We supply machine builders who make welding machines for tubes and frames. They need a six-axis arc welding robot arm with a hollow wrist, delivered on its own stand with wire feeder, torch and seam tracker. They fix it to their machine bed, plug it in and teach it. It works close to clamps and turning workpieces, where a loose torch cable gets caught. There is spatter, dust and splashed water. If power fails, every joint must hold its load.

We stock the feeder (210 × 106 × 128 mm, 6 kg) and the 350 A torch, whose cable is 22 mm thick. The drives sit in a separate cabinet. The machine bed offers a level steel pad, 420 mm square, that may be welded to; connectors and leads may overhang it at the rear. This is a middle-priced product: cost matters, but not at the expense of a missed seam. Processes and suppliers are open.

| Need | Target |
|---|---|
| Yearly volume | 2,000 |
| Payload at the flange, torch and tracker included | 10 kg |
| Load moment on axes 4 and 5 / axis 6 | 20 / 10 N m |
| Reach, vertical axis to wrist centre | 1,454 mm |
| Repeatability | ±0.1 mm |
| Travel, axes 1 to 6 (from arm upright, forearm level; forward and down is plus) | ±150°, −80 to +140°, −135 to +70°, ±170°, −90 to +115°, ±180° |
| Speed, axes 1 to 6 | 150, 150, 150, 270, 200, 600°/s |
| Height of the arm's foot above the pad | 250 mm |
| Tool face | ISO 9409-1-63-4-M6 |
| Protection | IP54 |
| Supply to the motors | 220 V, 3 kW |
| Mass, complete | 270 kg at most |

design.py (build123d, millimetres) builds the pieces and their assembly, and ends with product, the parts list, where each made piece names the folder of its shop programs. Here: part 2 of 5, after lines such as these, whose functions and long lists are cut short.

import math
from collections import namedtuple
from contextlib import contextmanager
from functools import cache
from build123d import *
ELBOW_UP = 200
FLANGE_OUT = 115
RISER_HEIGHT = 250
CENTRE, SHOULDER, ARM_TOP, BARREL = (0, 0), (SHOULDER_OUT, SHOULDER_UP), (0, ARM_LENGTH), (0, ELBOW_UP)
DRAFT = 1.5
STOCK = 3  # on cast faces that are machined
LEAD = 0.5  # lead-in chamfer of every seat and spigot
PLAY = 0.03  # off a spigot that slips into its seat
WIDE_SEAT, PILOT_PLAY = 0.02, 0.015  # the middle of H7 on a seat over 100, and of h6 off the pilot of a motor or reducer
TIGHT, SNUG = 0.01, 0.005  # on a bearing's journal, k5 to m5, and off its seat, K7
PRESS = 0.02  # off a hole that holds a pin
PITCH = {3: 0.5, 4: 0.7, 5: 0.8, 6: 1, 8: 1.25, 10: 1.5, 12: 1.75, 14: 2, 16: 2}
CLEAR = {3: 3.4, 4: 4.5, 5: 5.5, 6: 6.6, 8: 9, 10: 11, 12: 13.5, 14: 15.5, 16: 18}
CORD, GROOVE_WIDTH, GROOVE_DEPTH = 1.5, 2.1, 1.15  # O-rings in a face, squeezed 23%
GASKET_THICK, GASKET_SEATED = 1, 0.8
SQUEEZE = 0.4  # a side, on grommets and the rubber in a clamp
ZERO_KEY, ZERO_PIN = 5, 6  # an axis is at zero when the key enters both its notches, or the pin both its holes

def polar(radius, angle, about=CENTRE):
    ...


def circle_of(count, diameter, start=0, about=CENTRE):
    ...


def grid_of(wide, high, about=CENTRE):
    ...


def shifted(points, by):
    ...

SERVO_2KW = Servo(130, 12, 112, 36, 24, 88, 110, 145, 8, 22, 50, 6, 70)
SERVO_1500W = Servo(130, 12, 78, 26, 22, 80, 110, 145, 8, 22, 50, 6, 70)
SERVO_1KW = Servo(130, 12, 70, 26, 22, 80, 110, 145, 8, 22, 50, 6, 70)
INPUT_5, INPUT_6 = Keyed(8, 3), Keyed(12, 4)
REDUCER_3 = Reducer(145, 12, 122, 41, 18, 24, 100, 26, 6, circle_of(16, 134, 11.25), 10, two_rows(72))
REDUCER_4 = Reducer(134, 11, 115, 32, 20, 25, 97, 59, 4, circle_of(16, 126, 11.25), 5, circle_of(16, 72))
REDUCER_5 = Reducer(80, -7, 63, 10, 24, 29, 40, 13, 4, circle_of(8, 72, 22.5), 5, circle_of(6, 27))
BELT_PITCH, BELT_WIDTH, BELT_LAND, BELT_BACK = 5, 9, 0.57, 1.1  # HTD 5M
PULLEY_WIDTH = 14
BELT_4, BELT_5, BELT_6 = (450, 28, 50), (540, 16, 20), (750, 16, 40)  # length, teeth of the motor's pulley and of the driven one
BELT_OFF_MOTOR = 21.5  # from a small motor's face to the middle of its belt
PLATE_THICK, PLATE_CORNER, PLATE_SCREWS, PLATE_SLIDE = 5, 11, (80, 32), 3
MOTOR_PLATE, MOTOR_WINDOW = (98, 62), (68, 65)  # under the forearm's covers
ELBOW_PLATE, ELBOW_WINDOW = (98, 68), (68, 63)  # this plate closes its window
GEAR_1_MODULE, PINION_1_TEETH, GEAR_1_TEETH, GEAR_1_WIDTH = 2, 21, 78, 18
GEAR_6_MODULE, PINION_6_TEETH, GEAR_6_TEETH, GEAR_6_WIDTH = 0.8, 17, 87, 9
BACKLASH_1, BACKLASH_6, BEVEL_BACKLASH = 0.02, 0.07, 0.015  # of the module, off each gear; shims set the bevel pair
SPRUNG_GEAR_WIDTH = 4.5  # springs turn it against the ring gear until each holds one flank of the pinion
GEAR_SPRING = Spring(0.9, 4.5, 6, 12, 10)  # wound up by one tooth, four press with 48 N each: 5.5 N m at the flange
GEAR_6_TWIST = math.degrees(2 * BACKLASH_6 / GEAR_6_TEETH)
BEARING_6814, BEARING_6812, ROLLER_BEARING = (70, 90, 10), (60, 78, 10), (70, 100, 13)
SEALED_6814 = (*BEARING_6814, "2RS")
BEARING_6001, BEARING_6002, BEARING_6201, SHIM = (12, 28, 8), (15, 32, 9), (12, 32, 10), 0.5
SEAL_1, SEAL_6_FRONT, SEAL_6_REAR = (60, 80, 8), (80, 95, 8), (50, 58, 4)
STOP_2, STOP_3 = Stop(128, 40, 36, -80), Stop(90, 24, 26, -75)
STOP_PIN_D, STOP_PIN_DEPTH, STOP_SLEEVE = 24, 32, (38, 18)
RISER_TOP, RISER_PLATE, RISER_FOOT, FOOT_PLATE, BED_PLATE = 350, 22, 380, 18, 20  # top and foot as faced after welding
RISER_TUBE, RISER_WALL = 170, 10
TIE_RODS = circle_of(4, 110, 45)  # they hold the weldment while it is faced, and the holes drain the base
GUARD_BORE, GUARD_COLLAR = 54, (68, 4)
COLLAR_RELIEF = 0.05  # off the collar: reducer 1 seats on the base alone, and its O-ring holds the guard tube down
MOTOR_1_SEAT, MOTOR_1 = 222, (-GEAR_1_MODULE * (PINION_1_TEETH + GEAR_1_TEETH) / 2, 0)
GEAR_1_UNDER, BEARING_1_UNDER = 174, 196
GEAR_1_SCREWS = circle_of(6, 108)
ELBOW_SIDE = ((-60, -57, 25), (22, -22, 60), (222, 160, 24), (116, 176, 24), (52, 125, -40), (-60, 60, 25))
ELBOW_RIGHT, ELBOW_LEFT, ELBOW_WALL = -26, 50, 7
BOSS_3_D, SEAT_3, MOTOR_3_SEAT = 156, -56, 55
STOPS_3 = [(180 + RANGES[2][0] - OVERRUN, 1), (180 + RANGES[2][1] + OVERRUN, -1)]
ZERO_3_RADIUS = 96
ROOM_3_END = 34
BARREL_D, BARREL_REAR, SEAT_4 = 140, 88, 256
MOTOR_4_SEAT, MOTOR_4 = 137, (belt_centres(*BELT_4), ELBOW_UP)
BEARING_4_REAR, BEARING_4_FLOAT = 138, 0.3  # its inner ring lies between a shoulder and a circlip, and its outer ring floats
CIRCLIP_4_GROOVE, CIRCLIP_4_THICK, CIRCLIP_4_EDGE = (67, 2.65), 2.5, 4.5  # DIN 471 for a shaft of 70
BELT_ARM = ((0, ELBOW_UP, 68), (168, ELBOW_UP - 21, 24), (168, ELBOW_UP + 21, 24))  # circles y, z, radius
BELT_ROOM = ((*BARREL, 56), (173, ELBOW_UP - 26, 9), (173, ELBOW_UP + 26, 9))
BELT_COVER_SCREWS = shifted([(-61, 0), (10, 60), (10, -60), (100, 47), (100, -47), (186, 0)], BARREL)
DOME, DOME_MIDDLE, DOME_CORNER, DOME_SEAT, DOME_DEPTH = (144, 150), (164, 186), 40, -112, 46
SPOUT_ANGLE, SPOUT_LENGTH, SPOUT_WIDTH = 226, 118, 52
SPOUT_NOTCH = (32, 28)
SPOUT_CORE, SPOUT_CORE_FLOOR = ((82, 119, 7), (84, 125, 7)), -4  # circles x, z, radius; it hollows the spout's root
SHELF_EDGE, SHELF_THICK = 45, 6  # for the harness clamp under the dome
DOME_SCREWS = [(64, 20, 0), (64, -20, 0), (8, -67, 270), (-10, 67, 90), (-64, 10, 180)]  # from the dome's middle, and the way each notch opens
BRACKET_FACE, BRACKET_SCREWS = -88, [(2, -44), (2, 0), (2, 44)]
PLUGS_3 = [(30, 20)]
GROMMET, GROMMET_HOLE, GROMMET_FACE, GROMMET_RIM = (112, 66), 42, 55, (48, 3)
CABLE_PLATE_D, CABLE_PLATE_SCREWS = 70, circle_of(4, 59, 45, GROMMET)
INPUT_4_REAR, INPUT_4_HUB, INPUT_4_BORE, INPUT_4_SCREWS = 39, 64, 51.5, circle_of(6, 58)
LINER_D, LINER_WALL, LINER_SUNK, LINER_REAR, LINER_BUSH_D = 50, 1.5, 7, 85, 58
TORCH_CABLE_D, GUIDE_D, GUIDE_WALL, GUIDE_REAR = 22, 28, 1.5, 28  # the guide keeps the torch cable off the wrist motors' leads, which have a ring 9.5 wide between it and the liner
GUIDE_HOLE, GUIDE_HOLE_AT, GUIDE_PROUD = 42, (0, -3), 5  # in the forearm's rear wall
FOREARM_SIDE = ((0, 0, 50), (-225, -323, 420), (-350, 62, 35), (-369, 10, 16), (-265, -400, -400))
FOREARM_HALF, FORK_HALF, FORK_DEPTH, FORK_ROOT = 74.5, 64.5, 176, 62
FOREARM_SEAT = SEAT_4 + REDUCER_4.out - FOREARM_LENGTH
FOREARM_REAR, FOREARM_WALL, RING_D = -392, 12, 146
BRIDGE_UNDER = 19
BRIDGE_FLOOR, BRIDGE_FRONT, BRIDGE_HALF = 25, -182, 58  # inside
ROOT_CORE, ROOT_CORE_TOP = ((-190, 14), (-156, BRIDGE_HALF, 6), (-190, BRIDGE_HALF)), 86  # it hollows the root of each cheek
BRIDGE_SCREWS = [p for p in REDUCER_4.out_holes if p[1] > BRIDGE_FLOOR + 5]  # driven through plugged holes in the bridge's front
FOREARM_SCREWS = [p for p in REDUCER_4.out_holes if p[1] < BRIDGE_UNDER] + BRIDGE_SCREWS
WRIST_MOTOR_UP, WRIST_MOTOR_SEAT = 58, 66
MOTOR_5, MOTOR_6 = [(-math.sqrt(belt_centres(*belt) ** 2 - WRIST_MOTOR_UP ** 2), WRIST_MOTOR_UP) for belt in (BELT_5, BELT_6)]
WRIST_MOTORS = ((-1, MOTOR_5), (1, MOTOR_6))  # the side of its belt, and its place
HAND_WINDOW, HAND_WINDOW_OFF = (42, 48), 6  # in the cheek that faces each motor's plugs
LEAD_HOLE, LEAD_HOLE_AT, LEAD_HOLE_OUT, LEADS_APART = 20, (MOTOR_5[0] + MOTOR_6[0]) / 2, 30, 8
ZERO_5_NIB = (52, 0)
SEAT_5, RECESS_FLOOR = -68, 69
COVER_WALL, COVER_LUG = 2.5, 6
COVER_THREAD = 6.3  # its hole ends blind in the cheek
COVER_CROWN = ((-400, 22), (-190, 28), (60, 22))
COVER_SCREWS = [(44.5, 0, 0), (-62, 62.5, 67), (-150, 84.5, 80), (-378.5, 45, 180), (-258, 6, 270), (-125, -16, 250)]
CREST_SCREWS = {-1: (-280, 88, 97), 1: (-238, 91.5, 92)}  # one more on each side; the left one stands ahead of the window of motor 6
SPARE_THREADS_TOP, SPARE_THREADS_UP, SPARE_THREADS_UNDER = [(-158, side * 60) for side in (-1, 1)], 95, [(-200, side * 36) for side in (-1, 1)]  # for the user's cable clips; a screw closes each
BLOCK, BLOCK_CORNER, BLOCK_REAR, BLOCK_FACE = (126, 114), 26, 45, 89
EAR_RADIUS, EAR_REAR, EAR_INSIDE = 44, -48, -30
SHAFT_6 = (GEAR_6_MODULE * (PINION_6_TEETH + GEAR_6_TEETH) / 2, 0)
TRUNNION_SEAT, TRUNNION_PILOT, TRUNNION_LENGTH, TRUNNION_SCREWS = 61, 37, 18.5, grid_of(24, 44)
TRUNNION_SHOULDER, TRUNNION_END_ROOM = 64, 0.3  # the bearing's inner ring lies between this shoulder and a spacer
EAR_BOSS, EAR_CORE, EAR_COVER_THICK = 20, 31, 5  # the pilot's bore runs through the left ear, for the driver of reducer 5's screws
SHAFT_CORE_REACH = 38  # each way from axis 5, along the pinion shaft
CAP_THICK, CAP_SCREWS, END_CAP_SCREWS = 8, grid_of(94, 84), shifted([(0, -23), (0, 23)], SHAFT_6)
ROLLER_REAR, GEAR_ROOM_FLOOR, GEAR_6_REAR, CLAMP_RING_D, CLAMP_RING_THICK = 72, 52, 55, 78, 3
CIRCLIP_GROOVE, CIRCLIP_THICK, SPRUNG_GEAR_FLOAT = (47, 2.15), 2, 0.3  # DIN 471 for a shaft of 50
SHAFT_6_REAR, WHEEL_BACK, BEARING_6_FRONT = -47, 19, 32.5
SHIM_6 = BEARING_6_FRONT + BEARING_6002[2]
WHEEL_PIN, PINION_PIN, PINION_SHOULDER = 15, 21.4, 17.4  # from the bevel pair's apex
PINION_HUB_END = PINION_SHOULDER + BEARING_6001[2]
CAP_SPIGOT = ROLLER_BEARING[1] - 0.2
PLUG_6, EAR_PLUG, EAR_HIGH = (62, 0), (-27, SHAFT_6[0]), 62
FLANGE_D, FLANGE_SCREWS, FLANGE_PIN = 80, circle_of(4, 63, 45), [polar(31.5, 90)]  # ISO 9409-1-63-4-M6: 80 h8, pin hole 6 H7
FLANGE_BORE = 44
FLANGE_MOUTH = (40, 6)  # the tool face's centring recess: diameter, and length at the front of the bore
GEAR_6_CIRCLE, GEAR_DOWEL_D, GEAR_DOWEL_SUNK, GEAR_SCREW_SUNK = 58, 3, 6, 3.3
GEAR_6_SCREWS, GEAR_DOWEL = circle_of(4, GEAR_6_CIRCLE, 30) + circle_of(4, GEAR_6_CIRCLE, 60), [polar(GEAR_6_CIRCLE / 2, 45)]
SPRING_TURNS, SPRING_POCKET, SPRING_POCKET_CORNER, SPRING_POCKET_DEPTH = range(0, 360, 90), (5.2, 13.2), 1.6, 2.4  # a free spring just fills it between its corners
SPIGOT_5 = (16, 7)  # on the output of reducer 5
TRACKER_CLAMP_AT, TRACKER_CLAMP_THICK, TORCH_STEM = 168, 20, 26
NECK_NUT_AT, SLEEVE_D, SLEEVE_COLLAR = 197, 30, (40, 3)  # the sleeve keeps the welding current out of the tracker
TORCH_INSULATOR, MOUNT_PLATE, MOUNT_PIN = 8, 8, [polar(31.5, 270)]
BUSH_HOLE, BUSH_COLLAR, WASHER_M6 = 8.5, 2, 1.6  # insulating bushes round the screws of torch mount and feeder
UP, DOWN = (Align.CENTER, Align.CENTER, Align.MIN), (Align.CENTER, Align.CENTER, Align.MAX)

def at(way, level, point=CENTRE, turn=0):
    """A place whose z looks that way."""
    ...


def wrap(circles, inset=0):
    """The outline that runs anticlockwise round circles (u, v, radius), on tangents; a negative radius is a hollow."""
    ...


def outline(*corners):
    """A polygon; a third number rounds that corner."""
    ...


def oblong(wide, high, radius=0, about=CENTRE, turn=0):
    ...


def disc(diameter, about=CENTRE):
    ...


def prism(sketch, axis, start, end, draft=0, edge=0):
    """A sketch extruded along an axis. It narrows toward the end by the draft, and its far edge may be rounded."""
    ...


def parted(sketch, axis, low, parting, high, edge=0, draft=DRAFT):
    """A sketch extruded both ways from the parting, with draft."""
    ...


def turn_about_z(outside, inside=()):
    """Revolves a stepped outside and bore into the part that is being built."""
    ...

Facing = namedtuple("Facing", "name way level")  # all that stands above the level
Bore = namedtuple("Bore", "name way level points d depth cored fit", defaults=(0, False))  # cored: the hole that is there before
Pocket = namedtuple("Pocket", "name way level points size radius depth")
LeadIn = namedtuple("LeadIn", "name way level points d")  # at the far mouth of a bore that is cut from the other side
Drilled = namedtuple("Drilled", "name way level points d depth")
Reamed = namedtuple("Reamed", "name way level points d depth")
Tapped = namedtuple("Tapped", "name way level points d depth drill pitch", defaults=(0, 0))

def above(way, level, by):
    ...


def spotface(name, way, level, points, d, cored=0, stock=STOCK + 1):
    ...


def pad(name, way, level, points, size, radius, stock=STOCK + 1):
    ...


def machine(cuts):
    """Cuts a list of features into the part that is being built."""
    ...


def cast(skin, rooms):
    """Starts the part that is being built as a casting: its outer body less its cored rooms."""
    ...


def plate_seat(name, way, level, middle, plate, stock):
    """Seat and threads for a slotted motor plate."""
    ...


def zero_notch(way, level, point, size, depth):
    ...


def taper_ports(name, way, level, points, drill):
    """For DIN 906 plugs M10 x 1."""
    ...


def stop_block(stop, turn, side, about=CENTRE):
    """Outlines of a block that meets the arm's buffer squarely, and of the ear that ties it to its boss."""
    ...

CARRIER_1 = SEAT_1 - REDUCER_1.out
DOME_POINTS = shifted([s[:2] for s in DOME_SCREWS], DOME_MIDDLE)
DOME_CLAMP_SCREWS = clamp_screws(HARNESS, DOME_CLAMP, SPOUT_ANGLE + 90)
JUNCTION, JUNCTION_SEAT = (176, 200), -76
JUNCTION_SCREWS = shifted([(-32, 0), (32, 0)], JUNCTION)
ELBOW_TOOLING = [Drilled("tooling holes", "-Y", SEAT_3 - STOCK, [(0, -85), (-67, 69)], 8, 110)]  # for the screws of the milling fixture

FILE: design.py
ELBOW_CUTS = [
    Facing("dome seat", "-Y", DOME_SEAT),
    spotface("reducer 3 seat", "-Y", SEAT_3, [CENTRE], 160, 116),
    Bore("reducer 3 pilot", "-Y", SEAT_3, [CENTRE], REDUCER_3.body + WIDE_SEAT, REDUCER_3.back + 2, 116, True),
    spotface("junction seats", "-Y", JUNCTION_SEAT, JUNCTION_SCREWS, 20),
    Tapped("reducer 3 screws", "-Y", SEAT_3, REDUCER_3.holes, 6, 20),
    Reamed("zero pin", "-Y", SEAT_3 + 2, [(0, -ZERO_3_RADIUS)], ZERO_PIN, 12),
    Tapped("clamp screws", "-Y", DOME_SEAT, DOME_CLAMP_SCREWS, 5, 11),
    Tapped("dome screws", "-Y", DOME_SEAT, DOME_POINTS, 4, 12),
    Tapped("junction screws", "-Y", JUNCTION_SEAT, JUNCTION_SCREWS, 4, 10),
    pad("motor 3 seat", "+Y", MOTOR_3_SEAT, [CENTRE], (142, 142), 24),
    Bore("motor 3 pilot", "+Y", MOTOR_3_SEAT, [CENTRE], SERVO_1KW.pilot + WIDE_SEAT, MOTOR_3_SEAT - ROOM_3_END + 1, 104, True),
    spotface("cable plate seat", "+Y", GROMMET_FACE, [GROMMET], CABLE_PLATE_D + 4),
    Bore("grommet rim", "+Y", GROMMET_FACE, [GROMMET], GROMMET_RIM[0] + 1, GROMMET_RIM[1] - SQUEEZE),
    Bore("grommet hole", "+Y", GROMMET_FACE, [GROMMET], GROMMET_HOLE, GROMMET_FACE - ELBOW_LEFT + ELBOW_WALL + 2),
    Tapped("cable plate screws", "+Y", GROMMET_FACE, CABLE_PLATE_SCREWS, 4, 8.5),
    Tapped("motor 3 screws", "+Y", MOTOR_3_SEAT, circle_of(4, SERVO_1KW.circle, 45), 8, 16),
    Facing("reducer 4 seat", "+X", SEAT_4),
    Bore("reducer 4 pilot", "+X", SEAT_4, [BARREL], REDUCER_4.body + WIDE_SEAT, REDUCER_4.back + 2, 108, True),
    Tapped("reducer 4 screws", "+X", SEAT_4, shifted(REDUCER_4.holes, BARREL), 4, 11),
    zero_notch("+X", SEAT_4, (0, ELBOW_UP - RING_D / 2 - 3), (ZERO_KEY, 10), 6),
    Facing("bracket pad", "-X", BRACKET_FACE),
    spotface("barrel end", "-X", BARREL_REAR, [BARREL], BARREL_D + 2, 108, 22),
    pad("belt cover seat", "-X", BARREL_REAR, [(92, ELBOW_UP)], (212, 140), 20),
    plate_seat("motor 4", "-X", MOTOR_4_SEAT, MOTOR_4, ELBOW_PLATE, STOCK + 1)[0],
    spotface("bearing boss", "-X", MOTOR_4_SEAT, [BARREL], 100, 84),
    Bore("pulley shaft bearing", "-X", MOTOR_4_SEAT, [BARREL], SEALED_6814[1] - SNUG, BEARING_4_REAR + SEALED_6814[2] + 6 - MOTOR_4_SEAT, 84, True),
    Tapped("belt cover screws", "-X", BARREL_REAR, BELT_COVER_SCREWS, 4, 11),
    Tapped("bracket screws", "-X", BRACKET_FACE, BRACKET_SCREWS, 8, 16),
    Tapped("axis 3 grease port", "-X", BRACKET_FACE, PLUGS_3, 8, 11, 40),
]
ELBOW_PLATE_HOLES = [Tapped("motor 4 plate screws", "-X", MOTOR_4_SEAT, grid_of(*PLATE_SCREWS, MOTOR_4), 4, 9)]


def spout(inset=0, beyond=0):
    """The outline of the harness entry at the dome's lower rear corner."""
    length = 80 + beyond
    return oblong(length - 2 * inset, SPOUT_WIDTH - 2 * inset, 14 - inset, polar(SPOUT_LENGTH + beyond - length / 2, SPOUT_ANGLE, DOME_MIDDLE), SPOUT_ANGLE)


@cache
def elbow_housing_skin():
    rear, front, r = BARREL_REAR - STOCK, SEAT_4 + STOCK, BARREL_D / 2
    with BuildPart() as belt_arm:
        add(prism(wrap(BELT_ARM), "X", rear - 5, 160))
        add(parted(oblong(153 - rear, 200, 0, ((153 + rear - 2) / 2, ELBOW_UP)), "Y", -80, 0, 200, draft=0.8), mode=Mode.INTERSECT)
    with BuildPart() as skin:
        add(parted(wrap(ELBOW_SIDE), "Y", ELBOW_RIGHT, 0, ELBOW_LEFT, 14))
        revolve(at("+X", 0, BARREL, 50) * (Plane.XZ * outline((0, rear), (r - 1, rear + 1.5), (r, 236), (r + 3, 246, 10), (r + 3, front - 1.5), (0, front))), Axis((0, *BARREL), (1, 0, 0)))
        add(belt_arm.part)
        add(prism(disc(BOSS_3_D + 2), "Y", -10, SEAT_3 - STOCK, DRAFT))
        for turn, side in STOPS_3:
            block, ear = stop_block(STOP_3, turn, side)
            add(parted(ear, "Y", SEAT_3 + 3, 0, 4, draft=1))
            add(prism(block, "Y", SEAT_3 + 8, STOP_3.face, 1, 2))
        add(parted(oblong(30, 34, 5, (0, 8 - ZERO_3_RADIUS)), "Y", SEAT_3 + 2, 0, 4, 2))  # zero mark block
        add(parted(oblong(DOME[0] + 4, DOME[1] + 4, DOME_CORNER + 2, DOME_MIDDLE), "Y", DOME_SEAT - STOCK, 0, 3, draft=1))
        add(parted(spout(-2), "Y", DOME_SEAT - STOCK, 0, 4, draft=1))
        add(prism(oblong(136, 136, 26), "Y", 30, MOTOR_3_SEAT + STOCK, DRAFT))
        add(prism(disc(CABLE_PLATE_D + 2, GROMMET), "Y", 20, GROMMET_FACE + STOCK, DRAFT))
        add(parted(oblong(24, 116, 4, (BRACKET_FACE - STOCK + 12, 0)), "Y", -52, 0, 46))
        add(parted(oblong(24, 102, 2, (BRACKET_FACE + 24, 0)), "Y", -50, 0, 4))  # web to the boss
    return skin.part


@cache
def elbow_housing_rooms():
    with BuildPart() as cable_room:
        add(prism(wrap(((96, 66, 22), (216, 164, 19), (118, 170, 17))), "Y", ELBOW_RIGHT + ELBOW_WALL, ELBOW_LEFT - ELBOW_WALL, 0, 8))
        add(prism(wrap(((70, 10, 22), (170, 124, 22), (60, 56, 20))), "Y", ELBOW_RIGHT + ELBOW_WALL, ELBOW_LEFT - ELBOW_WALL, 0, 8))
        add(prism(disc(2 * (ELBOW_WALL - ELBOW_SIDE[4][2]), ELBOW_SIDE[4][:2]), "Y", -70, 70), mode=Mode.SUBTRACT)
        add(prism(oblong(DOME[0] - 12, DOME[1] - 12, DOME_CORNER - 6, DOME_MIDDLE), "Y", DOME_SEAT - 2 * STOCK, -12, 0, 6))
        add(prism(oblong(60, 140, 0, polar(SHELF_EDGE + 30, SPOUT_ANGLE, DOME_MIDDLE), SPOUT_ANGLE), "Y", DOME_SEAT + SHELF_THICK, -130), mode=Mode.SUBTRACT)
        add(prism(spout(6), "Y", DOME_SEAT + SHELF_THICK, -34, 0, 6))
        add(prism(wrap(SPOUT_CORE), "Y", -44, SPOUT_CORE_FLOOR, 0, 5))
        add(prism(disc(BARREL_D - 4, BARREL), "X", 60, 270), mode=Mode.SUBTRACT)
        add(prism(oblong(200, 60, 0, (160, 262)), "Y", -52, 0), mode=Mode.SUBTRACT)
        add(prism(disc(166), "Y", -70, 70), mode=Mode.SUBTRACT)
        for point in DOME_POINTS + DOME_CLAMP_SCREWS:
            add(prism(disc(13, point), "Y", -130, DOME_SEAT + 22, 0, 5), mode=Mode.SUBTRACT)
        for point in JUNCTION_SCREWS:
            add(prism(disc(14, point), "Y", -60, JUNCTION_SEAT - STOCK), mode=Mode.SUBTRACT)
    with BuildPart() as axis_3_room:
        add(prism(disc(116), "Y", SEAT_3 - 2 * STOCK, ROOM_3_END, 0, 2))
        add(prism(wrap(((-48, 50, 15), (-48, -48, 15), (4, 0, 64))), "Y", -14, 30, 0, 5))
        add(prism(disc(104), "Y", 0, MOTOR_3_SEAT + 2 * STOCK))
    with BuildPart() as axis_4_room:
        section = outline((0, 120), (42, 120), (42, 153), (61, 153, 5), (61, 236, 5), (54, 243), (54, SEAT_4 + 2 * STOCK), (0, SEAT_4 + 2 * STOCK))
        revolve(at("+X", 0, BARREL, 50) * (Plane.XZ * section), Axis((0, *BARREL), (1, 0, 0)))
        add(prism(wrap(BELT_ROOM), "X", BARREL_REAR - 2 * STOCK, MOTOR_4_SEAT - STOCK))
        add(prism(oblong(*ELBOW_WINDOW, 5, MOTOR_4), "X", 120, 156))
    return cable_room.part, axis_3_room.part, axis_4_room.part


def make_elbow_housing():
    with BuildPart() as housing:
        cast(elbow_housing_skin(), elbow_housing_rooms())
        machine(ELBOW_TOOLING + ELBOW_CUTS + ELBOW_PLATE_HOLES)
    return housing.part


def notch(point, angle, radius):
    """The outline of a screw's recess that opens through a cover's edge."""
    return wrap(((*point, radius), (*polar(14, angle, point), radius + 2)))


def cover_shell(outside, inside, screws):
    """A die-cast cover's outer body and its room, with a recess and a lug at each screw."""
    with BuildPart() as skin:
        add(outside)
        for *point, angle in screws:
            add(prism(notch(point, angle, 5.6), "Z", 56, COVER_LUG, DRAFT), mode=Mode.SUBTRACT)
    with BuildPart() as room:
        add(inside)
        for *point, angle in screws:
            add(prism(notch(point, angle, 5.6 + COVER_WALL), "Z", 56, -2, DRAFT), mode=Mode.SUBTRACT)
    return skin.part, room.part


ELBOW_DOME_CUTS = [Drilled("screws", "-Z", 0, DOME_POINTS, CLEAR[4], COVER_LUG)]


def spout_notch(grown=0, low=-1):
    """The harness's way through the end of the spout."""
    half, high = SPOUT_NOTCH[0] / 2 + grown, SPOUT_NOTCH[1] + grown
    return outline((-half, low), (half, low), (half - 2, high, half - 3), (2 - half, high, half - 3))


@cache
def elbow_dome_shell():
    bodies = []
    for wall, low in ((0, 0), (COVER_WALL, -1)):
        with BuildPart() as body:
            add(prism(oblong(DOME[0] - 2 * wall, DOME[1] - 2 * wall, DOME_CORNER - wall, DOME_MIDDLE), "Z", low, DOME_DEPTH - wall, 3, 32 - wall))
            add(prism(spout(wall), "Z", low, DOME_DEPTH - 4 - wall, 2, 11 - wall))
            if wall:  # the harness's notch
                mouth = at("+Z", 0, DOME_MIDDLE, SPOUT_ANGLE)
                add(prism(spout_notch(), "X", SPOUT_LENGTH - 16, SPOUT_LENGTH + 3).moved(mouth))
        bodies.append(body.part)
    return cover_shell(*bodies, [(*p, s[2]) for p, s in zip(DOME_POINTS, DOME_SCREWS)])


def make_elbow_dome():
    skin, room = elbow_dome_shell()
    with BuildPart() as dome:
        cast(skin, [room])
        machine(ELBOW_DOME_CUTS)
    return dome.part


# ================================================================ forearm
COVER_POINTS = {side: [s[:2] for s in (*COVER_SCREWS, crest)] for side, crest in CREST_SCREWS.items()}
FOREARM_TOOLING = [Drilled("fixture", way, -side * RECESS_FLOOR, [(x - side * 27, z)], 7, 15) for way, (side, (x, z)) in zip(("+Y", "-Y"), WRIST_MOTORS)]  # under the covers
FOREARM_CUTS = [
    Facing("right cover seat", "-Y", -FOREARM_HALF),
    Bore("reducer 5 flange", "-Y", -FOREARM_HALF, [CENTRE], REDUCER_5.outer + 1, FOREARM_HALF + SEAT_5, 56),
    Bore("reducer 5 pilot", "-Y", SEAT_5, [CENTRE], REDUCER_5.body, 17, 56, True),
    *plate_seat("motor 5", "-Y", -WRIST_MOTOR_SEAT, MOTOR_5, MOTOR_PLATE, FOREARM_HALF - WRIST_MOTOR_SEAT),
    Tapped("reducer 5 screws", "-Y", SEAT_5, REDUCER_5.holes, 4, 11),
    Tapped("right cover screws", "-Y", -FOREARM_HALF, COVER_POINTS[-1], 4, COVER_THREAD),
    zero_notch("-Y", -FOREARM_HALF, (ZERO_5_NIB[0] + 8, 0), (12, ZERO_KEY), FOREARM_HALF - FORK_HALF + 0.5),
    Facing("left cover seat", "+Y", FOREARM_HALF),
    Bore("trunnion bearing", "+Y", FOREARM_HALF, [CENTRE], BEARING_6812[1] + PILOT_PLAY, BEARING_6812[2] + 1, 56, True),  # H7: reducer 5 locates the wrist, and this ring floats
    *plate_seat("motor 6", "+Y", WRIST_MOTOR_SEAT, MOTOR_6, MOTOR_PLATE, FOREARM_HALF - WRIST_MOTOR_SEAT),
    Tapped("left cover screws", "+Y", FOREARM_HALF, COVER_POINTS[1], 4, COVER_THREAD),
    Facing("skirt", "-X", FOREARM_REAR),
    Bore("room for reducer 4", "-X", FOREARM_REAR, [CENTRE], REDUCER_4.outer + 3, FOREARM_SEAT - FOREARM_REAR - 3),
    Bore("reducer 4 pilot", "-X", FOREARM_SEAT - 3, [CENTRE], REDUCER_4.out_d, 3, 0, True),
    Bore("liner seat", "-X", FOREARM_SEAT, [CENTRE], LINER_D + 0.1, LINER_SUNK, 0, True),
    Bore("guide grommet", "-X", FOREARM_SEAT + LINER_SUNK, [GUIDE_HOLE_AT], GUIDE_HOLE, FOREARM_WALL - LINER_SUNK + 1),
    Drilled("reducer 4 screws", "-X", FOREARM_SEAT, FOREARM_SCREWS, CLEAR[5], FOREARM_WALL),
    zero_notch("-X", FOREARM_REAR, (0, -RING_D / 2 - 3), (ZERO_KEY, 10), 6),
    spotface("spare thread seats", "+Z", SPARE_THREADS_UP, SPARE_THREADS_TOP, 12),
    Tapped("spare threads", "+Z", SPARE_THREADS_UP, SPARE_THREADS_TOP, 5, 10),
]
FOREARM_PORTS = [taper_ports("driver holes", "+X", 2 - FORK_DEPTH, BRIDGE_SCREWS, 12), Tapped("spare threads", "-Z", BRIDGE_UNDER, SPARE_THREADS_UNDER, 4, BRIDGE_FLOOR - BRIDGE_UNDER + 2)]


@cache
def forearm_skin():
    half = FOREARM_HALF + STOCK
    with BuildPart() as ring:
        section = outline((0, FOREARM_REAR - STOCK), (RING_D / 2, FOREARM_REAR - 1.5), (RING_D / 2, -270), (0, -270))
        revolve(at("+X", 0, CENTRE, 70) * (Plane.XZ * section), Axis.X)
        for side in (-1, 1):  # chin
            add(prism(outline((-260, -90), (-260, 10), (-280, 10), (-346, -29, 70), (-360, -90)), "Y", side * 90, 0, DRAFT), mode=Mode.SUBTRACT)
    with BuildSketch() as recess:
        add(wrap(FOREARM_SIDE, 12))
        Circle(48, mode=Mode.SUBTRACT)
        fillet([v for v in recess.vertices() if v.X > -60], 8)
    with BuildPart() as skin:
        for side in (-1, 1):  # crowned across its width
            loft([Plane.XZ.offset(side * y) * wrap(FOREARM_SIDE, -crown) for y, crown in ((0, 4), (half / 2, 2.6), (half, -0.2))])
        add(ring.part)
        add(parted(oblong(16, 18, 4, ZERO_5_NIB), "Y", -half, 0, 4))
        add(parted(oblong(16, 16, 3, (SPARE_THREADS_TOP[0][0], SPARE_THREADS_UP - 5)), "Y", -68, 0, 68))
        for side in (-1, 1):  # recess under each cover
            add(prism(recess.sketch, "Y", side * (half + 1), side * RECESS_FLOOR, 5), mode=Mode.SUBTRACT)
    return skin.part


@cache
def forearm_rooms():
    wall = FOREARM_SEAT + FOREARM_WALL
    with BuildPart() as fork:  # between the cheeks, and the channel under the bridge
        add(prism(outline((70, FORK_HALF), (-FORK_DEPTH, FORK_HALF, FORK_ROOT), (-FORK_DEPTH, -FORK_HALF, FORK_ROOT), (70, -FORK_HALF)), "Z", -70, 120))
        add(prism(wrap(((0, -3, 57), (44, BRIDGE_UNDER - 16, 16), (-44, BRIDGE_UNDER - 16, 16))), "X", wall, -100))
        add(prism(disc(84), "Y", -FORK_HALF - 1, -52, 3, 2), mode=Mode.SUBTRACT)
        add(prism(disc(75), "Y", -FOREARM_HALF - 2 * STOCK, SEAT_5 - 2))
        add(prism(disc(56), "Y", -FOREARM_HALF - 2 * STOCK, FOREARM_HALF + 2 * STOCK))
    with BuildPart() as motor_room:
        add(prism(outline((wall, BRIDGE_FLOOR), (BRIDGE_FRONT, BRIDGE_FLOOR, 3), (BRIDGE_FRONT, 92, 4), (wall, 92, 16)), "Y", -BRIDGE_HALF, BRIDGE_HALF))
        for side, (x, z) in WRIST_MOTORS:
            add(prism(outline(*[(u, side * v, *radius) for u, v, *radius in ROOT_CORE][::side]), "Z", BRIDGE_FLOOR, ROOT_CORE_TOP))
            add(prism(oblong(*MOTOR_WINDOW, 5, (x, z)), "Y", side * 50, side * (FOREARM_HALF + 2 * STOCK)))
            add(prism(oblong(*HAND_WINDOW, 10, (x + side * HAND_WINDOW_OFF, z)), "Y", -side * 50, -side * (FOREARM_HALF + 2 * STOCK)))
            add(prism(disc(LEAD_HOLE, (LEAD_HOLE_AT, -side * LEAD_HOLE_OUT)), "Z", BRIDGE_UNDER - 3, 30))
    skirt_room = prism(disc(REDUCER_4.outer - 3), "X", FOREARM_REAR - 2 * STOCK, FOREARM_SEAT - 3 - STOCK, 0, 3)
    return fork.part, motor_room.part, skirt_room


def make_forearm():
    with BuildPart() as forearm:
        cast(forearm_skin(), forearm_rooms())
        machine(FOREARM_TOOLING + FOREARM_CUTS + FOREARM_PORTS)
    return forearm.part


FOREARM_COVER_CUTS = {side: [Drilled("screws", "-Z", 0, points, CLEAR[4], COVER_LUG)] for side, points in COVER_POINTS.items()}


@cache
def forearm_cover_shell(side):
    bodies = []
    for wall, low in ((0, 0), (COVER_WALL, -1)):
        with BuildPart() as body:
            add(prism(wrap(FOREARM_SIDE, wall), "Z", low, 40, 4))
            with BuildSketch(Plane.XZ):
                with BuildLine():
                    crown = ThreePointArc(*[(x, z - wall) for x, z in COVER_CROWN])
                    Polyline(crown @ 0, (COVER_CROWN[0][0], 50), (COVER_CROWN[2][0], 50), crown @ 1)
                make_face()
            extrude(amount=150, both=True, mode=Mode.SUBTRACT)
            fillet(body.faces().sort_by(Axis.Z)[-1].edges(), 12 - wall)
        bodies.append(body.part)
    return cover_shell(*bodies, [*COVER_SCREWS, CREST_SCREWS[side]])


def forearm_cover(side):
    skin, room = forearm_cover_shell(side)
    with BuildPart() as cover:
        cast(skin, [room])
        machine(FOREARM_COVER_CUTS[side])
    return cover.part


def make_right_cover():
    return forearm_cover(-1)


def make_left_cover():
    with BuildPart() as cover:
        mirror(forearm_cover(1), Plane.XZ)
    return cover.part


# ================================================================ wrist body
OUTPUT_5 = SEAT_5 + REDUCER_5.out

WRIST_CUTS = [
    Facing("cap seat", "+X", BLOCK_FACE),
    Bore("O-ring of the cap", "+X", BLOCK_FACE, [CENTRE], ROLLER_BEARING[1] + 2 * GROOVE_WIDTH, GROOVE_DEPTH, 84),
    Bore("roller bearing", "+X", BLOCK_FACE - GROOVE_DEPTH, [CENTRE], ROLLER_BEARING[1] - TIGHT, BLOCK_FACE - GROOVE_DEPTH - ROLLER_REAR, 84, True),
    Bore("gear room", "+X", ROLLER_REAR, [CENTRE], 90, ROLLER_REAR - GEAR_ROOM_FLOOR, 40),
    Bore("rear seal", "+X", GEAR_ROOM_FLOOR, [CENTRE], *SEAL_6_REAR[1:], 40, True),
    Bore("sleeve way", "+X", GEAR_ROOM_FLOOR - SEAL_6_REAR[2], [CENTRE], 52, 3.5, 40),
    Bore("pinion way", "+X", ROLLER_REAR, [SHAFT_6], 16, ROLLER_REAR - SHIM_6),
    Tapped("cap screws", "+X", BLOCK_FACE, CAP_SCREWS, 5, 14),
    Facing("end cap seat", "-X", EAR_REAR),
    Bore("pinion shaft bearings", "-X", EAR_REAR, [SHAFT_6], BEARING_6002[1] + TIGHT, SHIM_6 + SHIM - EAR_REAR, 0, True),
    Pocket("inside of the right ear", "-X", EAR_REAR, [(EAR_INSIDE + 11, 0)], (22, 116), 10, 70),
    Tapped("end cap screws", "-X", EAR_REAR, END_CAP_SCREWS, 4, 10),
    spotface("trunnion seat", "+Y", TRUNNION_SEAT, [CENTRE], TRUNNION_SHOULDER + 2),
    Bore("O-ring of the trunnion", "+Y", TRUNNION_SEAT, [CENTRE], TRUNNION_PILOT + 2 * GROOVE_WIDTH, GROOVE_DEPTH),
    Bore("trunnion pilot", "+Y", TRUNNION_SEAT - GROOVE_DEPTH, [CENTRE], TRUNNION_PILOT, TRUNNION_SEAT - EAR_BOSS, EAR_CORE, True),
    Bore("reducer 5 spigot", "+Y", EAR_INSIDE, [CENTRE], SPIGOT_5[0], EAR_INSIDE - OUTPUT_5 + 1, 0, True),  # in line with the trunnion's pilot
    Tapped("trunnion screws", "+Y", TRUNNION_SEAT, TRUNNION_SCREWS, 4, 13),
    spotface("output boss", "-Y", OUTPUT_5 - 3, [CENTRE], 66, 0, 2),
    Bore("reducer 5 seat", "-Y", OUTPUT_5 - 3, [CENTRE], REDUCER_5.out_d + 1, 3),
    LeadIn("reducer 5 spigot", "-Y", OUTPUT_5, [CENTRE], SPIGOT_5[0]),
    Drilled("reducer 5 screws", "-Y", OUTPUT_5, REDUCER_5.out_holes, CLEAR[5], EAR_INSIDE - OUTPUT_5),
    zero_notch("-Y", -BLOCK[0] / 2, (ZERO_5_NIB[0] + 10, 0), (16, ZERO_KEY), 2.5),
]
WRIST_PORTS = [Tapped("grease port", way, above(way, 0, BLOCK[1] / 2), [PLUG_6], 8, 10, 14) for way in ("+Z", "-Z")] + [Tapped("bevel grease port", "+Z", EAR_HIGH / 2, [EAR_PLUG], 8, 10, 17)]


@cache
def wrist_body_skin():
    half, high, front, rear = BLOCK[0] / 2, BLOCK[1] / 2, BLOCK_FACE + STOCK, EAR_REAR - STOCK
    with BuildPart() as shape:  # block, round ears and the bevel housing, before the draft
        add(prism(oblong(BLOCK[0] + 1, BLOCK[1], BLOCK_CORNER), "X", BLOCK_REAR - 2, front + 1))
        add(prism(wrap(((0, 0, EAR_RADIUS), (60, 0, high - 22))), "Y", 48, 66))
        add(parted(outline((BLOCK_REAR - 1, -70), (100, -70), (100, 70), (-60, 70), (-60, 49), (BLOCK_REAR - 1, 49)), "Z", -60, 0, 60, draft=1), mode=Mode.INTERSECT)
        add(prism(wrap(((0, 0, EAR_RADIUS), (60, 0, high - 7))), "Y", -48, -20))
        add(prism(oblong(48, EAR_HIGH, 18, SHAFT_6), "X", rear - 1, 60))
    with BuildPart() as skin:
        boss = (-27, 22, 4), (-23, EAR_BOSS, 4), (23, EAR_BOSS, 4), (27, 22, 4)
        plan = outline((front, -half), (front, half), (rear, half), (rear, 22), *boss, (BLOCK_REAR, 22, 3), (BLOCK_REAR, -27, 3), (rear, -27), (rear, -43.5), (BLOCK_REAR, -43.5, 1), (BLOCK_REAR, -half, 6))
        add(parted(plan, "Z", -high - 1, 0, high + 1, draft=1))
        add(shape.part, mode=Mode.INTERSECT)
    return skin.part


@cache
def wrist_body_rooms():
    with BuildPart() as room:
        add(prism(disc(84), "X", BLOCK_FACE + 2 * STOCK, GEAR_ROOM_FLOOR + STOCK, 0, 3))
        add(prism(disc(FLANGE_BORE - 0.2), "X", BLOCK_REAR - 6, BLOCK_FACE))
    with BuildPart() as bevel_room:  # a cross: the trunnion's pilot and the pinion shaft's bore
        add(prism(disc(EAR_CORE), "Y", EAR_BOSS - STOCK, BLOCK[0] / 2 + STOCK))
        add(parted(disc(BEARING_6002[1] - 2 * STOCK, SHAFT_6), "X", -SHAFT_CORE_REACH, 0, SHAFT_CORE_REACH, 4))
    return room.part, bevel_room.part


def make_wrist_body():
    with BuildPart() as wrist:
        cast(wrist_body_skin(), wrist_body_rooms())
        machine(WRIST_CUTS + WRIST_PORTS)
    return wrist.part


# ================================================================ turned pieces and gears
def flank(module, teeth, thinner):
    """Points (radius, half angle) up one involute flank, 20 degrees pressure angle."""
    pitch = module * teeth / 2
    base, root, tip = pitch * math.cos(math.radians(20)), pitch - 1.25 * module, pitch + module
    involute = lambda r: math.sqrt((r / base) ** 2 - 1) - math.acos(base / r)
    low = max(base, root)
    radii = [low + (tip - low) * k / 4 for k in range(5)]
    return root, [(r, math.degrees((math.pi / 2 - thinner) / teeth + involute(pitch) - involute(r))) for r in radii]


def cut_teeth(module, teeth, start, end, backlash, turn=0):
    """Cuts the gaps of a spur gear into the part that is being built; one tooth lies that turn from +x."""
    root, side = flank(module, teeth, backlash)
    step = 360 / teeth
    near, far = [polar(r, a) for r, a in side], [polar(r, step - a) for r, a in side]
    with BuildSketch() as gap:
        with BuildLine():
            Spline(*near)
            Spline(*far)
            Polyline(near[-1], polar(side[-1][0] + module, step / 2), far[-1])
            Polyline(near[0], *([polar(root, side[0][1]), polar(root, step - side[0][1])] if root < side[0][0] else []), far[0])
        make_face()
    extrude([(Pos(0, 0, start) * Rot(0, 0, turn + k * step) * gap.sketch).face() for k in range(teeth)], end - start, dir=(0, 0, 1), mode=Mode.SUBTRACT)


def key_top(keyed):
    return keyed.shaft / 2 + {3: 1.2, 4: 1.5, 5: 2, 6: 2.5}[keyed.key]  # DIN 6885


def cut_keyway(keyed, start, end):
    add(prism(oblong(key_top(keyed) + 0.3, keyed.key, 0, (key_top(keyed) / 2 + 0.15, 0)), "Z", start, end), mode=Mode.SUBTRACT)


def add_key(keyed, start, end):
    add(prism(oblong(key_top(keyed), keyed.key - 0.02, 0, (key_top(keyed) / 2, 0)), "Z", start, end))


Turned = namedtuple("Turned", "outside inside")  # steps: diameter, from, to
GUARD_TOP = MOTOR_1_SEAT - 3.5
COLLAR_UNDER, COLLAR_TOP = CARRIER_1 - GUARD_COLLAR[1], CARRIER_1 - COLLAR_RELIEF
GUARD_TUBE = Turned([(GUARD_COLLAR[0] - 0.14, COLLAR_UNDER, COLLAR_TOP), (SEAL_1[0], COLLAR_TOP, GUARD_TOP)], [(GUARD_BORE, COLLAR_UNDER, GUARD_TOP)])


def make_guard_tube():
    with BuildPart() as tube:
        turn_about_z(*GUARD_TUBE)
    return tube.part


STOP_PIN = Turned([(STOP_PIN_D + 2 * PRESS, -STOP_PIN_DEPTH, STOP_SLEEVE[1]), (30, STOP_SLEEVE[1], STOP_SLEEVE[1] + 3)], [])


def make_stop_pin():
    with BuildPart() as pin:
        turn_about_z(*STOP_PIN)
    return pin.part


GEAR_1_TOP, GEAR_1_END = GEAR_1_UNDER + GEAR_1_WIDTH, BEARING_1_UNDER + BEARING_6814[2]
CENTRE_GEAR = Turned([(GEAR_1_MODULE * (GEAR_1_TEETH + 2), GEAR_1_UNDER, GEAR_1_TOP), (76, GEAR_1_TOP, BEARING_1_UNDER), (BEARING_6814[0] + TIGHT, BEARING_1_UNDER, GEAR_1_END)],
                     [(70, GEAR_1_UNDER, GEAR_1_UNDER + 5), (63, GEAR_1_UNDER + 5, GEAR_1_END)])
CENTRE_GEAR_CUTS = [Drilled("screws", "+Z", GEAR_1_TOP, GEAR_1_SCREWS, CLEAR[5], GEAR_1_WIDTH), Bore("screw seats", "+Z", GEAR_1_TOP, GEAR_1_SCREWS, 10, 7, CLEAR[5])]


def make_centre_gear():
    with BuildPart() as gear:
        turn_about_z(*CENTRE_GEAR)
        machine(CENTRE_GEAR_CUTS)
        cut_teeth(GEAR_1_MODULE, GEAR_1_TEETH, GEAR_1_UNDER, GEAR_1_TOP, BACKLASH_1)
    return gear.part


SHAFT_SHOULDER, PINION_1_END = 6, SERVO_2KW.shaft_length + 0.5
PINION_1_START = PINION_1_END - GEAR_1_WIDTH - 4
MOTOR_PINION = Turned([(35, SHAFT_SHOULDER, PINION_1_START), (GEAR_1_MODULE * (PINION_1_TEETH + 2), PINION_1_START, PINION_1_END)], [(SERVO_1500W.shaft, SHAFT_SHOULDER, PINION_1_END)])


def make_motor_pinion():
    with BuildPart() as pinion:
        turn_about_z(*MOTOR_PINION)
        cut_keyway(SERVO_1500W, SHAFT_SHOULDER, PINION_1_END)
        cut_teeth(GEAR_1_MODULE, PINION_1_TEETH, PINION_1_START, PINION_1_END, BACKLASH_1)
    return pinion.part


def pulley_diameter(teeth):
    return round(teeth * BELT_PITCH / math.pi - 2 * BELT_LAND, 2)


GROOVE_5M, GROOVE_5M_DEPTH = 3.3, 2.2


def cut_belt_grooves(teeth, start, end):
    with BuildSketch(Plane.XY.offset(start)) as grooves:
        with PolarLocations(pulley_diameter(teeth) / 2 - GROOVE_5M_DEPTH + 3, teeth):
            SlotOverall(6, GROOVE_5M)
    extrude(grooves.sketch, end - start, mode=Mode.SUBTRACT)


BELT_4_MIDDLE, INPUT_4 = MOTOR_4_SEAT - BELT_OFF_MOTOR, SEAT_4 - INPUT_4_REAR
TEETH_4 = (BELT_4_MIDDLE - 6.5, BELT_4_MIDDLE + 6.5)
CIRCLIP_4_REAR = BEARING_4_REAR + SEALED_6814[2] + BEARING_4_FLOAT
CIRCLIP_4_SEAT = (CIRCLIP_4_REAR + CIRCLIP_4_THICK - CIRCLIP_4_GROOVE[1], CIRCLIP_4_REAR + CIRCLIP_4_THICK)
JOURNAL_4_END = CIRCLIP_4_SEAT[1] + CIRCLIP_4_EDGE
PULLEY_SHAFT = Turned([(pulley_diameter(BELT_4[2]), *TEETH_4), (73.5, TEETH_4[1], BEARING_4_REAR), (SEALED_6814[0] + TIGHT, BEARING_4_REAR, JOURNAL_4_END), (SEALED_6814[0] - 0.4, JOURNAL_4_END, INPUT_4 + 3)],
                      [(INPUT_4_HUB + 0.5, TEETH_4[0], INPUT_4 - 6.5), (INPUT_4_BORE + 0.5, INPUT_4 - 6.5, INPUT_4), (INPUT_4_HUB, INPUT_4, INPUT_4 + 3)])
PULLEY_SHAFT_CUTS = [Drilled("screws", "+Z", INPUT_4, INPUT_4_SCREWS, CLEAR[3], 6.5)]


def make_pulley_shaft():
    with BuildPart() as shaft:
        turn_about_z(*PULLEY_SHAFT)
        with BuildSketch(Plane.XY.offset(CIRCLIP_4_SEAT[0])):
            Circle(SEALED_6814[0] / 2 + 1)
            Circle(CIRCLIP_4_GROOVE[0] / 2, mode=Mode.SUBTRACT)
        extrude(amount=CIRCLIP_4_GROOVE[1], mode=Mode.SUBTRACT)
        machine(PULLEY_SHAFT_CUTS)
        cut_belt_grooves(BELT_4[2], *TEETH_4)
    return shaft.part


BEVEL_BEARINGS = (SHAFT_6[0] + PINION_SHOULDER - TRUNNION_SEAT, TRUNNION_LENGTH - BEARING_6001[2])
BEVEL_SHIM, TRUNNION_SUNK = BEVEL_BEARINGS[0] + BEARING_6001[2], 4.5
TRUNNION = Turned([(TRUNNION_PILOT - PLAY, -3.5, 0), (BEARING_6812[0] + TIGHT, 0, FOREARM_HALF - TRUNNION_SEAT), (TRUNNION_SHOULDER, FOREARM_HALF - TRUNNION_SEAT, TRUNNION_LENGTH)],
                  [(BEARING_6001[1] - SNUG, -3.5, BEVEL_SHIM + SHIM), (24, BEVEL_SHIM + SHIM, BEVEL_BEARINGS[1]), (BEARING_6001[1] - SNUG, BEVEL_BEARINGS[1], TRUNNION_LENGTH)])
TRUNNION_CUTS = [Drilled("screws", "+Z", TRUNNION_LENGTH, TRUNNION_SCREWS, CLEAR[4], TRUNNION_LENGTH), Bore("screw seats", "+Z", TRUNNION_LENGTH, TRUNNION_SCREWS, 8, TRUNNION_SUNK, CLEAR[4])]


def make_trunnion():
    with BuildPart() as trunnion:
        turn_about_z(*TRUNNION)
        machine(TRUNNION_CUTS)
    return trunnion.part


SPACER_LENGTH = FOREARM_HALF - BEARING_6812[2] - TRUNNION_SEAT - TRUNNION_END_ROOM
TRUNNION_SPACER = Turned([(TRUNNION_SHOULDER, 0, SPACER_LENGTH)], [(BEARING_6812[0] + 0.1, 0, SPACER_LENGTH)])


def make_trunnion_spacer():
    """Lies on the wrist body, and keeps the floating bearing from creeping towards it."""
    with BuildPart() as spacer:
        turn_about_z(*TRUNNION_SPACER)
    return spacer.part


PINION_PIN_D, WHEEL_PIN_D, KEY_6_LENGTH = 2, 3, 12
PULLEY_6_START = WRIST_MOTOR_SEAT + BELT_OFF_MOTOR - PULLEY_WIDTH / 2 - SHAFT_6[0]
BEVEL_SHAFT = Turned([(6 - 0.02, 11.4, PINION_HUB_END), (BEARING_6001[0] + TIGHT, PINION_HUB_END, PULLEY_6_START - 1), (INPUT_6.shaft - 0.02, PULLEY_6_START - 1, PULLEY_6_START + PULLEY_WIDTH)], [])
KEY_6, KEY_6_FLOOR = (0, PULLEY_6_START + KEY_6_LENGTH / 2), key_top(INPUT_6) - INPUT_6.key
BEVEL_SHAFT_CUTS = [Pocket("keyway", "+X", INPUT_6.shaft / 2, [KEY_6], (INPUT_6.key, KEY_6_LENGTH), INPUT_6.key / 2, INPUT_6.shaft / 2 - KEY_6_FLOOR),
                    Reamed("pin", "+X", 3, [(0, PINION_PIN)], PINION_PIN_D - PRESS, 6)]


def make_bevel_shaft():
    with BuildPart() as shaft:
        turn_about_z(*BEVEL_SHAFT)
        machine(BEVEL_SHAFT_CUTS)
    return shaft.part


GEAR_6_SPLIT = GEAR_6_REAR + SPRUNG_GEAR_WIDTH
GEAR_6_FRONT = GEAR_6_SPLIT + GEAR_6_WIDTH
TEETH_6, WHEEL_BORE = (GEAR_6_REAR - 1, GEAR_6_FRONT - 0.5), 15
PINION_6_TIP = BEARING_6002[0] - 0.1  # topped, so that the front bearing goes on over the teeth
PINION_SHAFT = Turned([(BEARING_6201[0] + TIGHT, SHAFT_6_REAR, SHAFT_6_REAR + BEARING_6201[2]), (WHEEL_BORE - 0.02, SHAFT_6_REAR + BEARING_6201[2], WHEEL_BACK), (18, WHEEL_BACK, BEARING_6_FRONT),
                       (BEARING_6002[0] + TIGHT, BEARING_6_FRONT, SHIM_6), (11.4, SHIM_6, TEETH_6[0]), (PINION_6_TIP, *TEETH_6)], [])
PINION_SHAFT_CUTS = [Reamed("pin", "+X", 8, [(0, WHEEL_PIN)], WHEEL_PIN_D - PRESS, 16)]


def make_pinion_shaft():
    with BuildPart() as shaft:
        turn_about_z(*PINION_SHAFT)
        machine(PINION_SHAFT_CUTS)
        cut_teeth(GEAR_6_MODULE, PINION_6_TEETH, *TEETH_6, BACKLASH_6)
    return shaft.part


def spring_pockets(way, side):
    """Half of each spring lies in either gear; the two pockets stand apart by the spring's wind-up."""
    shift = side * (GEAR_SPRING.free - GEAR_SPRING.fitted) / 2
    return [Pocket("spring pocket", way, GEAR_6_SPLIT, [polar(shift, turn + 90, polar(GEAR_6_CIRCLE / 2, turn))], SPRING_POCKET[::-1 if turn % 180 else 1], SPRING_POCKET_CORNER, SPRING_POCKET_DEPTH) for turn in SPRING_TURNS]


GEAR_6_TIP = GEAR_6_MODULE * (GEAR_6_TEETH + 2)
RING_GEAR = Turned([(GEAR_6_TIP, GEAR_6_SPLIT, GEAR_6_FRONT)], [(SEAL_6_REAR[0], GEAR_6_SPLIT, GEAR_6_FRONT)])
RING_GEAR_CUTS = [Bore("screw seats", "-Z", GEAR_6_SPLIT, GEAR_6_SCREWS, 6, GEAR_SCREW_SUNK), Drilled("screws", "-Z", GEAR_6_SPLIT, GEAR_6_SCREWS, CLEAR[3], GEAR_6_WIDTH),
                  Reamed("dowel", "-Z", GEAR_6_SPLIT, GEAR_DOWEL, GEAR_DOWEL_D + PLAY, GEAR_6_WIDTH + 0.5), *spring_pockets("-Z", 1)]
SPRUNG_GEAR = Turned([(GEAR_6_TIP, GEAR_6_REAR, GEAR_6_SPLIT)], [(SEAL_6_REAR[0] + TIGHT, GEAR_6_REAR, GEAR_6_SPLIT)])
SPRUNG_GEAR_CUTS = spring_pockets("+Z", -1)


def make_ring_gear():
    with BuildPart() as gear:
        turn_about_z(*RING_GEAR)
        machine(RING_GEAR_CUTS)
        cut_teeth(GEAR_6_MODULE, GEAR_6_TEETH, GEAR_6_SPLIT, GEAR_6_FRONT, BACKLASH_6, -GEAR_6_TWIST)
    return gear.part


def make_sprung_gear():
    with BuildPart() as gear:
        turn_about_z(*SPRUNG_GEAR)
        machine(SPRUNG_GEAR_CUTS)
        cut_teeth(GEAR_6_MODULE, GEAR_6_TEETH, GEAR_6_REAR, GEAR_6_SPLIT, BACKLASH_6, GEAR_6_TWIST)
    return gear.part


def make_gear_spring():
    return tube(GEAR_SPRING.outer, GEAR_SPRING.wire, GEAR_SPRING.fitted)


ROLLER_FRONT, CAP_FACE = ROLLER_REAR + ROLLER_BEARING[2], BLOCK_FACE + CAP_THICK
FLANGE_SHOULDER, CIRCLIP_FRONT = GEAR_6_FRONT + CLAMP_RING_THICK, GEAR_6_REAR - SPRUNG_GEAR_FLOAT
CIRCLIP_SEAT = (CIRCLIP_FRONT - CIRCLIP_THICK, CIRCLIP_FRONT - CIRCLIP_THICK + CIRCLIP_GROOVE[1])
TOOL_FLANGE = Turned([(SEAL_6_REAR[0] - PLAY, BLOCK_REAR + 1, FLANGE_SHOULDER), (ROLLER_BEARING[0] + TIGHT, FLANGE_SHOULDER, ROLLER_FRONT), (FLANGE_D, ROLLER_FRONT, FLANGE_OUT)],
                     [(FLANGE_BORE, BLOCK_REAR + 1, FLANGE_OUT - FLANGE_MOUTH[1]), (FLANGE_MOUTH[0], FLANGE_OUT - FLANGE_MOUTH[1], FLANGE_OUT)])
TOOL_FLANGE_CUTS = [Tapped("tool screws", "+Z", FLANGE_OUT, FLANGE_SCREWS, 6, 12), Reamed("tool pin", "+Z", FLANGE_OUT, FLANGE_PIN, 6, 7), zero_notch("+Z", FLANGE_OUT, (0, FLANGE_D / 2 + 3), (ZERO_KEY, 10), 12),
                    Tapped("gear screws", "-Z", FLANGE_SHOULDER, GEAR_6_SCREWS, 3, 9), Reamed("gear dowel", "-Z", FLANGE_SHOULDER, GEAR_DOWEL, GEAR_DOWEL_D - PRESS, GEAR_DOWEL_SUNK)]


def make_tool_flange():
    with BuildPart() as flange:
        turn_about_z(*TOOL_FLANGE)
        with BuildSketch(Plane.XY.offset(CIRCLIP_SEAT[0])):
            Circle(SEAL_6_REAR[0] / 2 + 1)
            Circle(CIRCLIP_GROOVE[0] / 2, mode=Mode.SUBTRACT)
        extrude(amount=CIRCLIP_GROOVE[1], mode=Mode.SUBTRACT)
        machine(TOOL_FLANGE_CUTS)
    return flange.part


INSULATING_FLANGE = Turned([(FLANGE_MOUTH[0] - 2 * PLAY, -3, 0), (FLANGE_D, 0, TORCH_INSULATOR), (FLANGE_BORE - 2 * PLAY, TORCH_INSULATOR, TORCH_INSULATOR + 3)], [(36, -3, TORCH_INSULATOR + 3)])
DOWEL_SUNK = 5  # each dowel ends blind, so that none bridges the insulation
INSULATING_FLANGE_CUTS = [Drilled("bushes", "+Z", TORCH_INSULATOR, FLANGE_SCREWS, BUSH_HOLE, TORCH_INSULATOR),
                          Reamed("mount dowel", "+Z", TORCH_INSULATOR, MOUNT_PIN, 6 + PLAY, DOWEL_SUNK), Reamed("flange dowel", "-Z", 0, FLANGE_PIN, 6 + PLAY, DOWEL_SUNK)]


def make_insulating_flange():
    with BuildPart() as flange:
        turn_about_z(*INSULATING_FLANGE)
        machine(INSULATING_FLANGE_CUTS)
    return flange.part


SLEEVE_END = NECK_NUT_AT - TRACKER_CLAMP_AT - 0.2
TRACKER_SLEEVE = Turned([(SLEEVE_COLLAR[0], -SLEEVE_COLLAR[1], 0), (SLEEVE_D - PLAY, 0, SLEEVE_END)], [(TORCH_STEM, -SLEEVE_COLLAR[1], SLEEVE_END)])


def make_tracker_sleeve():
    """Thin enough for the tracker's clamp to close it on the torch's stem."""
    with BuildPart() as sleeve:
        turn_about_z(*TRACKER_SLEEVE)
    return sleeve.part


BELT_COVER_INSIDE = BARREL_REAR - GASKET_SEATED
LINER_BUSH = Turned([(LINER_BUSH_D + 0.1, LINER_REAR - 6, BELT_COVER_INSIDE), (LINER_BUSH_D + 5, BELT_COVER_INSIDE, LINER_REAR + 12)],
                    [(LINER_D - 2 * LINER_WALL, LINER_REAR - 6, LINER_REAR - 1), (LINER_D + 0.3, LINER_REAR - 1, LINER_REAR + 12)])


def make_liner_bush():
    """Carries the liner's rear end in the belt cover, and hides its edge from the cables."""
    with BuildPart() as bush:
        turn_about_z(*LINER_BUSH)
    return bush.part


def tube(diameter, wall, length):
    with BuildPart() as part:
        Cylinder(diameter / 2, length, align=UP)
        Cylinder(diameter / 2 - wall, length, align=UP, mode=Mode.SUBTRACT)
    return part.part


LINER_LENGTH, GUIDE_LENGTH = SEAT_4 + REDUCER_4.out + LINER_SUNK - LINER_REAR, SEAT_4 + REDUCER_4.out + FOREARM_WALL + GUIDE_PROUD - GUIDE_REAR
COLUMN_LENGTH = RISER_HEIGHT - RISER_PLATE - FOOT_PLATE - BED_PLATE


def make_liner_tube():
    return tube(LINER_D, LINER_WALL, LINER_LENGTH)


def make_cable_guide():
    return tube(GUIDE_D, GUIDE_WALL, GUIDE_LENGTH)


def make_riser_column():
    return tube(RISER_TUBE, RISER_WALL, COLUMN_LENGTH)


# ================================================================ milled pieces
CAP_SIZE, CAP_NOSE = (BLOCK[0] - 2, BLOCK[1]), ROLLER_FRONT + SHIM
BEARING_CAP_CUTS = [
    Bore("flange way", "+Z", CAP_FACE, [CENTRE], 88, CAP_FACE - CAP_NOSE + 0.5),
    Bore("lip seal", "+Z", CAP_FACE, [CENTRE], *SEAL_6_FRONT[1:], 88, True),
    Drilled("screws", "+Z", CAP_FACE, CAP_SCREWS, CLEAR[5], CAP_THICK),
    Bore("screw seats", "+Z", CAP_FACE, CAP_SCREWS, 10, 4, CLEAR[5]),
    zero_notch("+Z", CAP_FACE, (0, CAP_SIZE[1] / 2), (ZERO_KEY, 12), 2),
]


def make_bearing_cap():
    with BuildPart() as cap:
        add(prism(oblong(*CAP_SIZE, BLOCK_CORNER), "Z", BLOCK_FACE, CAP_FACE))
        add(prism(disc(CAP_SPIGOT), "Z", CAP_NOSE, BLOCK_FACE))
        chamfer(cap.edges().group_by(Axis.Z)[0], LEAD)
        machine(BEARING_CAP_CUTS)
    return cap.part


TRACKER_CLAMP, TRACKER_CLAMP_MIDDLE, TRACKER_SLIT = (76, 38), (10, 0), 3
TRACKER_CLAMP_SCREW, TRACKER_PLATE_SCREWS = [(-21, TRACKER_CLAMP_THICK / 2)], [(x, TRACKER_CLAMP_THICK / 2) for x in (22, 38)]
TRACKER_CLAMP_CUTS = [
    Bore("sleeve seat", "+Z", TRACKER_CLAMP_THICK, [CENTRE], SLEEVE_D, TRACKER_CLAMP_THICK + 0.5, 0, True),
    Drilled("clamp screw", "-Y", -TRACKER_CLAMP[1] / 2, TRACKER_CLAMP_SCREW, CLEAR[5], TRACKER_CLAMP[1] / 2 - 1.5),
    Tapped("clamp thread", "+Y", TRACKER_CLAMP[1] / 2, TRACKER_CLAMP_SCREW, 5, TRACKER_CLAMP[1] / 2 + 0.5),
    Tapped("plate screws", "-Y", -TRACKER_CLAMP[1] / 2, TRACKER_PLATE_SCREWS, 5, 12),
]


def make_tracker_clamp():
    with BuildPart() as clamp:
        add(prism(oblong(*TRACKER_CLAMP, 3, TRACKER_CLAMP_MIDDLE), "Z", 0, TRACKER_CLAMP_THICK))
        add(prism(oblong(30, TRACKER_SLIT, 0, (-15, 0)), "Z", 0, TRACKER_CLAMP_THICK), mode=Mode.SUBTRACT)
        machine(TRACKER_CLAMP_CUTS)
    return clamp.part


# ================================================================ pieces cut from sheet
Sheet = namedtuple("Sheet", "shape thick cuts", defaults=((),))


def pierced(shape, *holes, windows=()):
    """A flat outline with round holes (diameter, points) and windows."""
    with BuildSketch() as sketch:
        add(shape)
        for diameter, points in holes:
            with Locations(*points):
                Circle(diameter / 2, mode=Mode.SUBTRACT)
        for window in windows:
            add(window, mode=Mode.SUBTRACT)
    return sketch.sketch


def flat_piece(sheet):
    with BuildPart() as part:
        extrude(sheet.shape, sheet.thick, dir=(0, 0, 1))
        machine(sheet.cuts)
    return part.part


def tie_rod_holes(sheet, raw, way):
    return Drilled("tie rods", way, raw[1] if way == "+Z" else sheet.thick - raw[1], TIE_RODS, CLEAR[8], raw[1])


def faced_plate(sheet, raw, way):
    """A plate of the riser; the side that looks that way is faced round a raw middle."""
    holes = tie_rod_holes(sheet, raw, way)
    with BuildPart() as plate:
        add(flat_piece(sheet))
        add(prism(disc(raw[0]), "Z", sheet.thick / 2, holes.level))
        machine([holes])
    return plate.part


def tapped_through(name, points, size, thick):
    return Tapped(name, "+Z", thick, points, size, thick + 2 * PITCH[size])
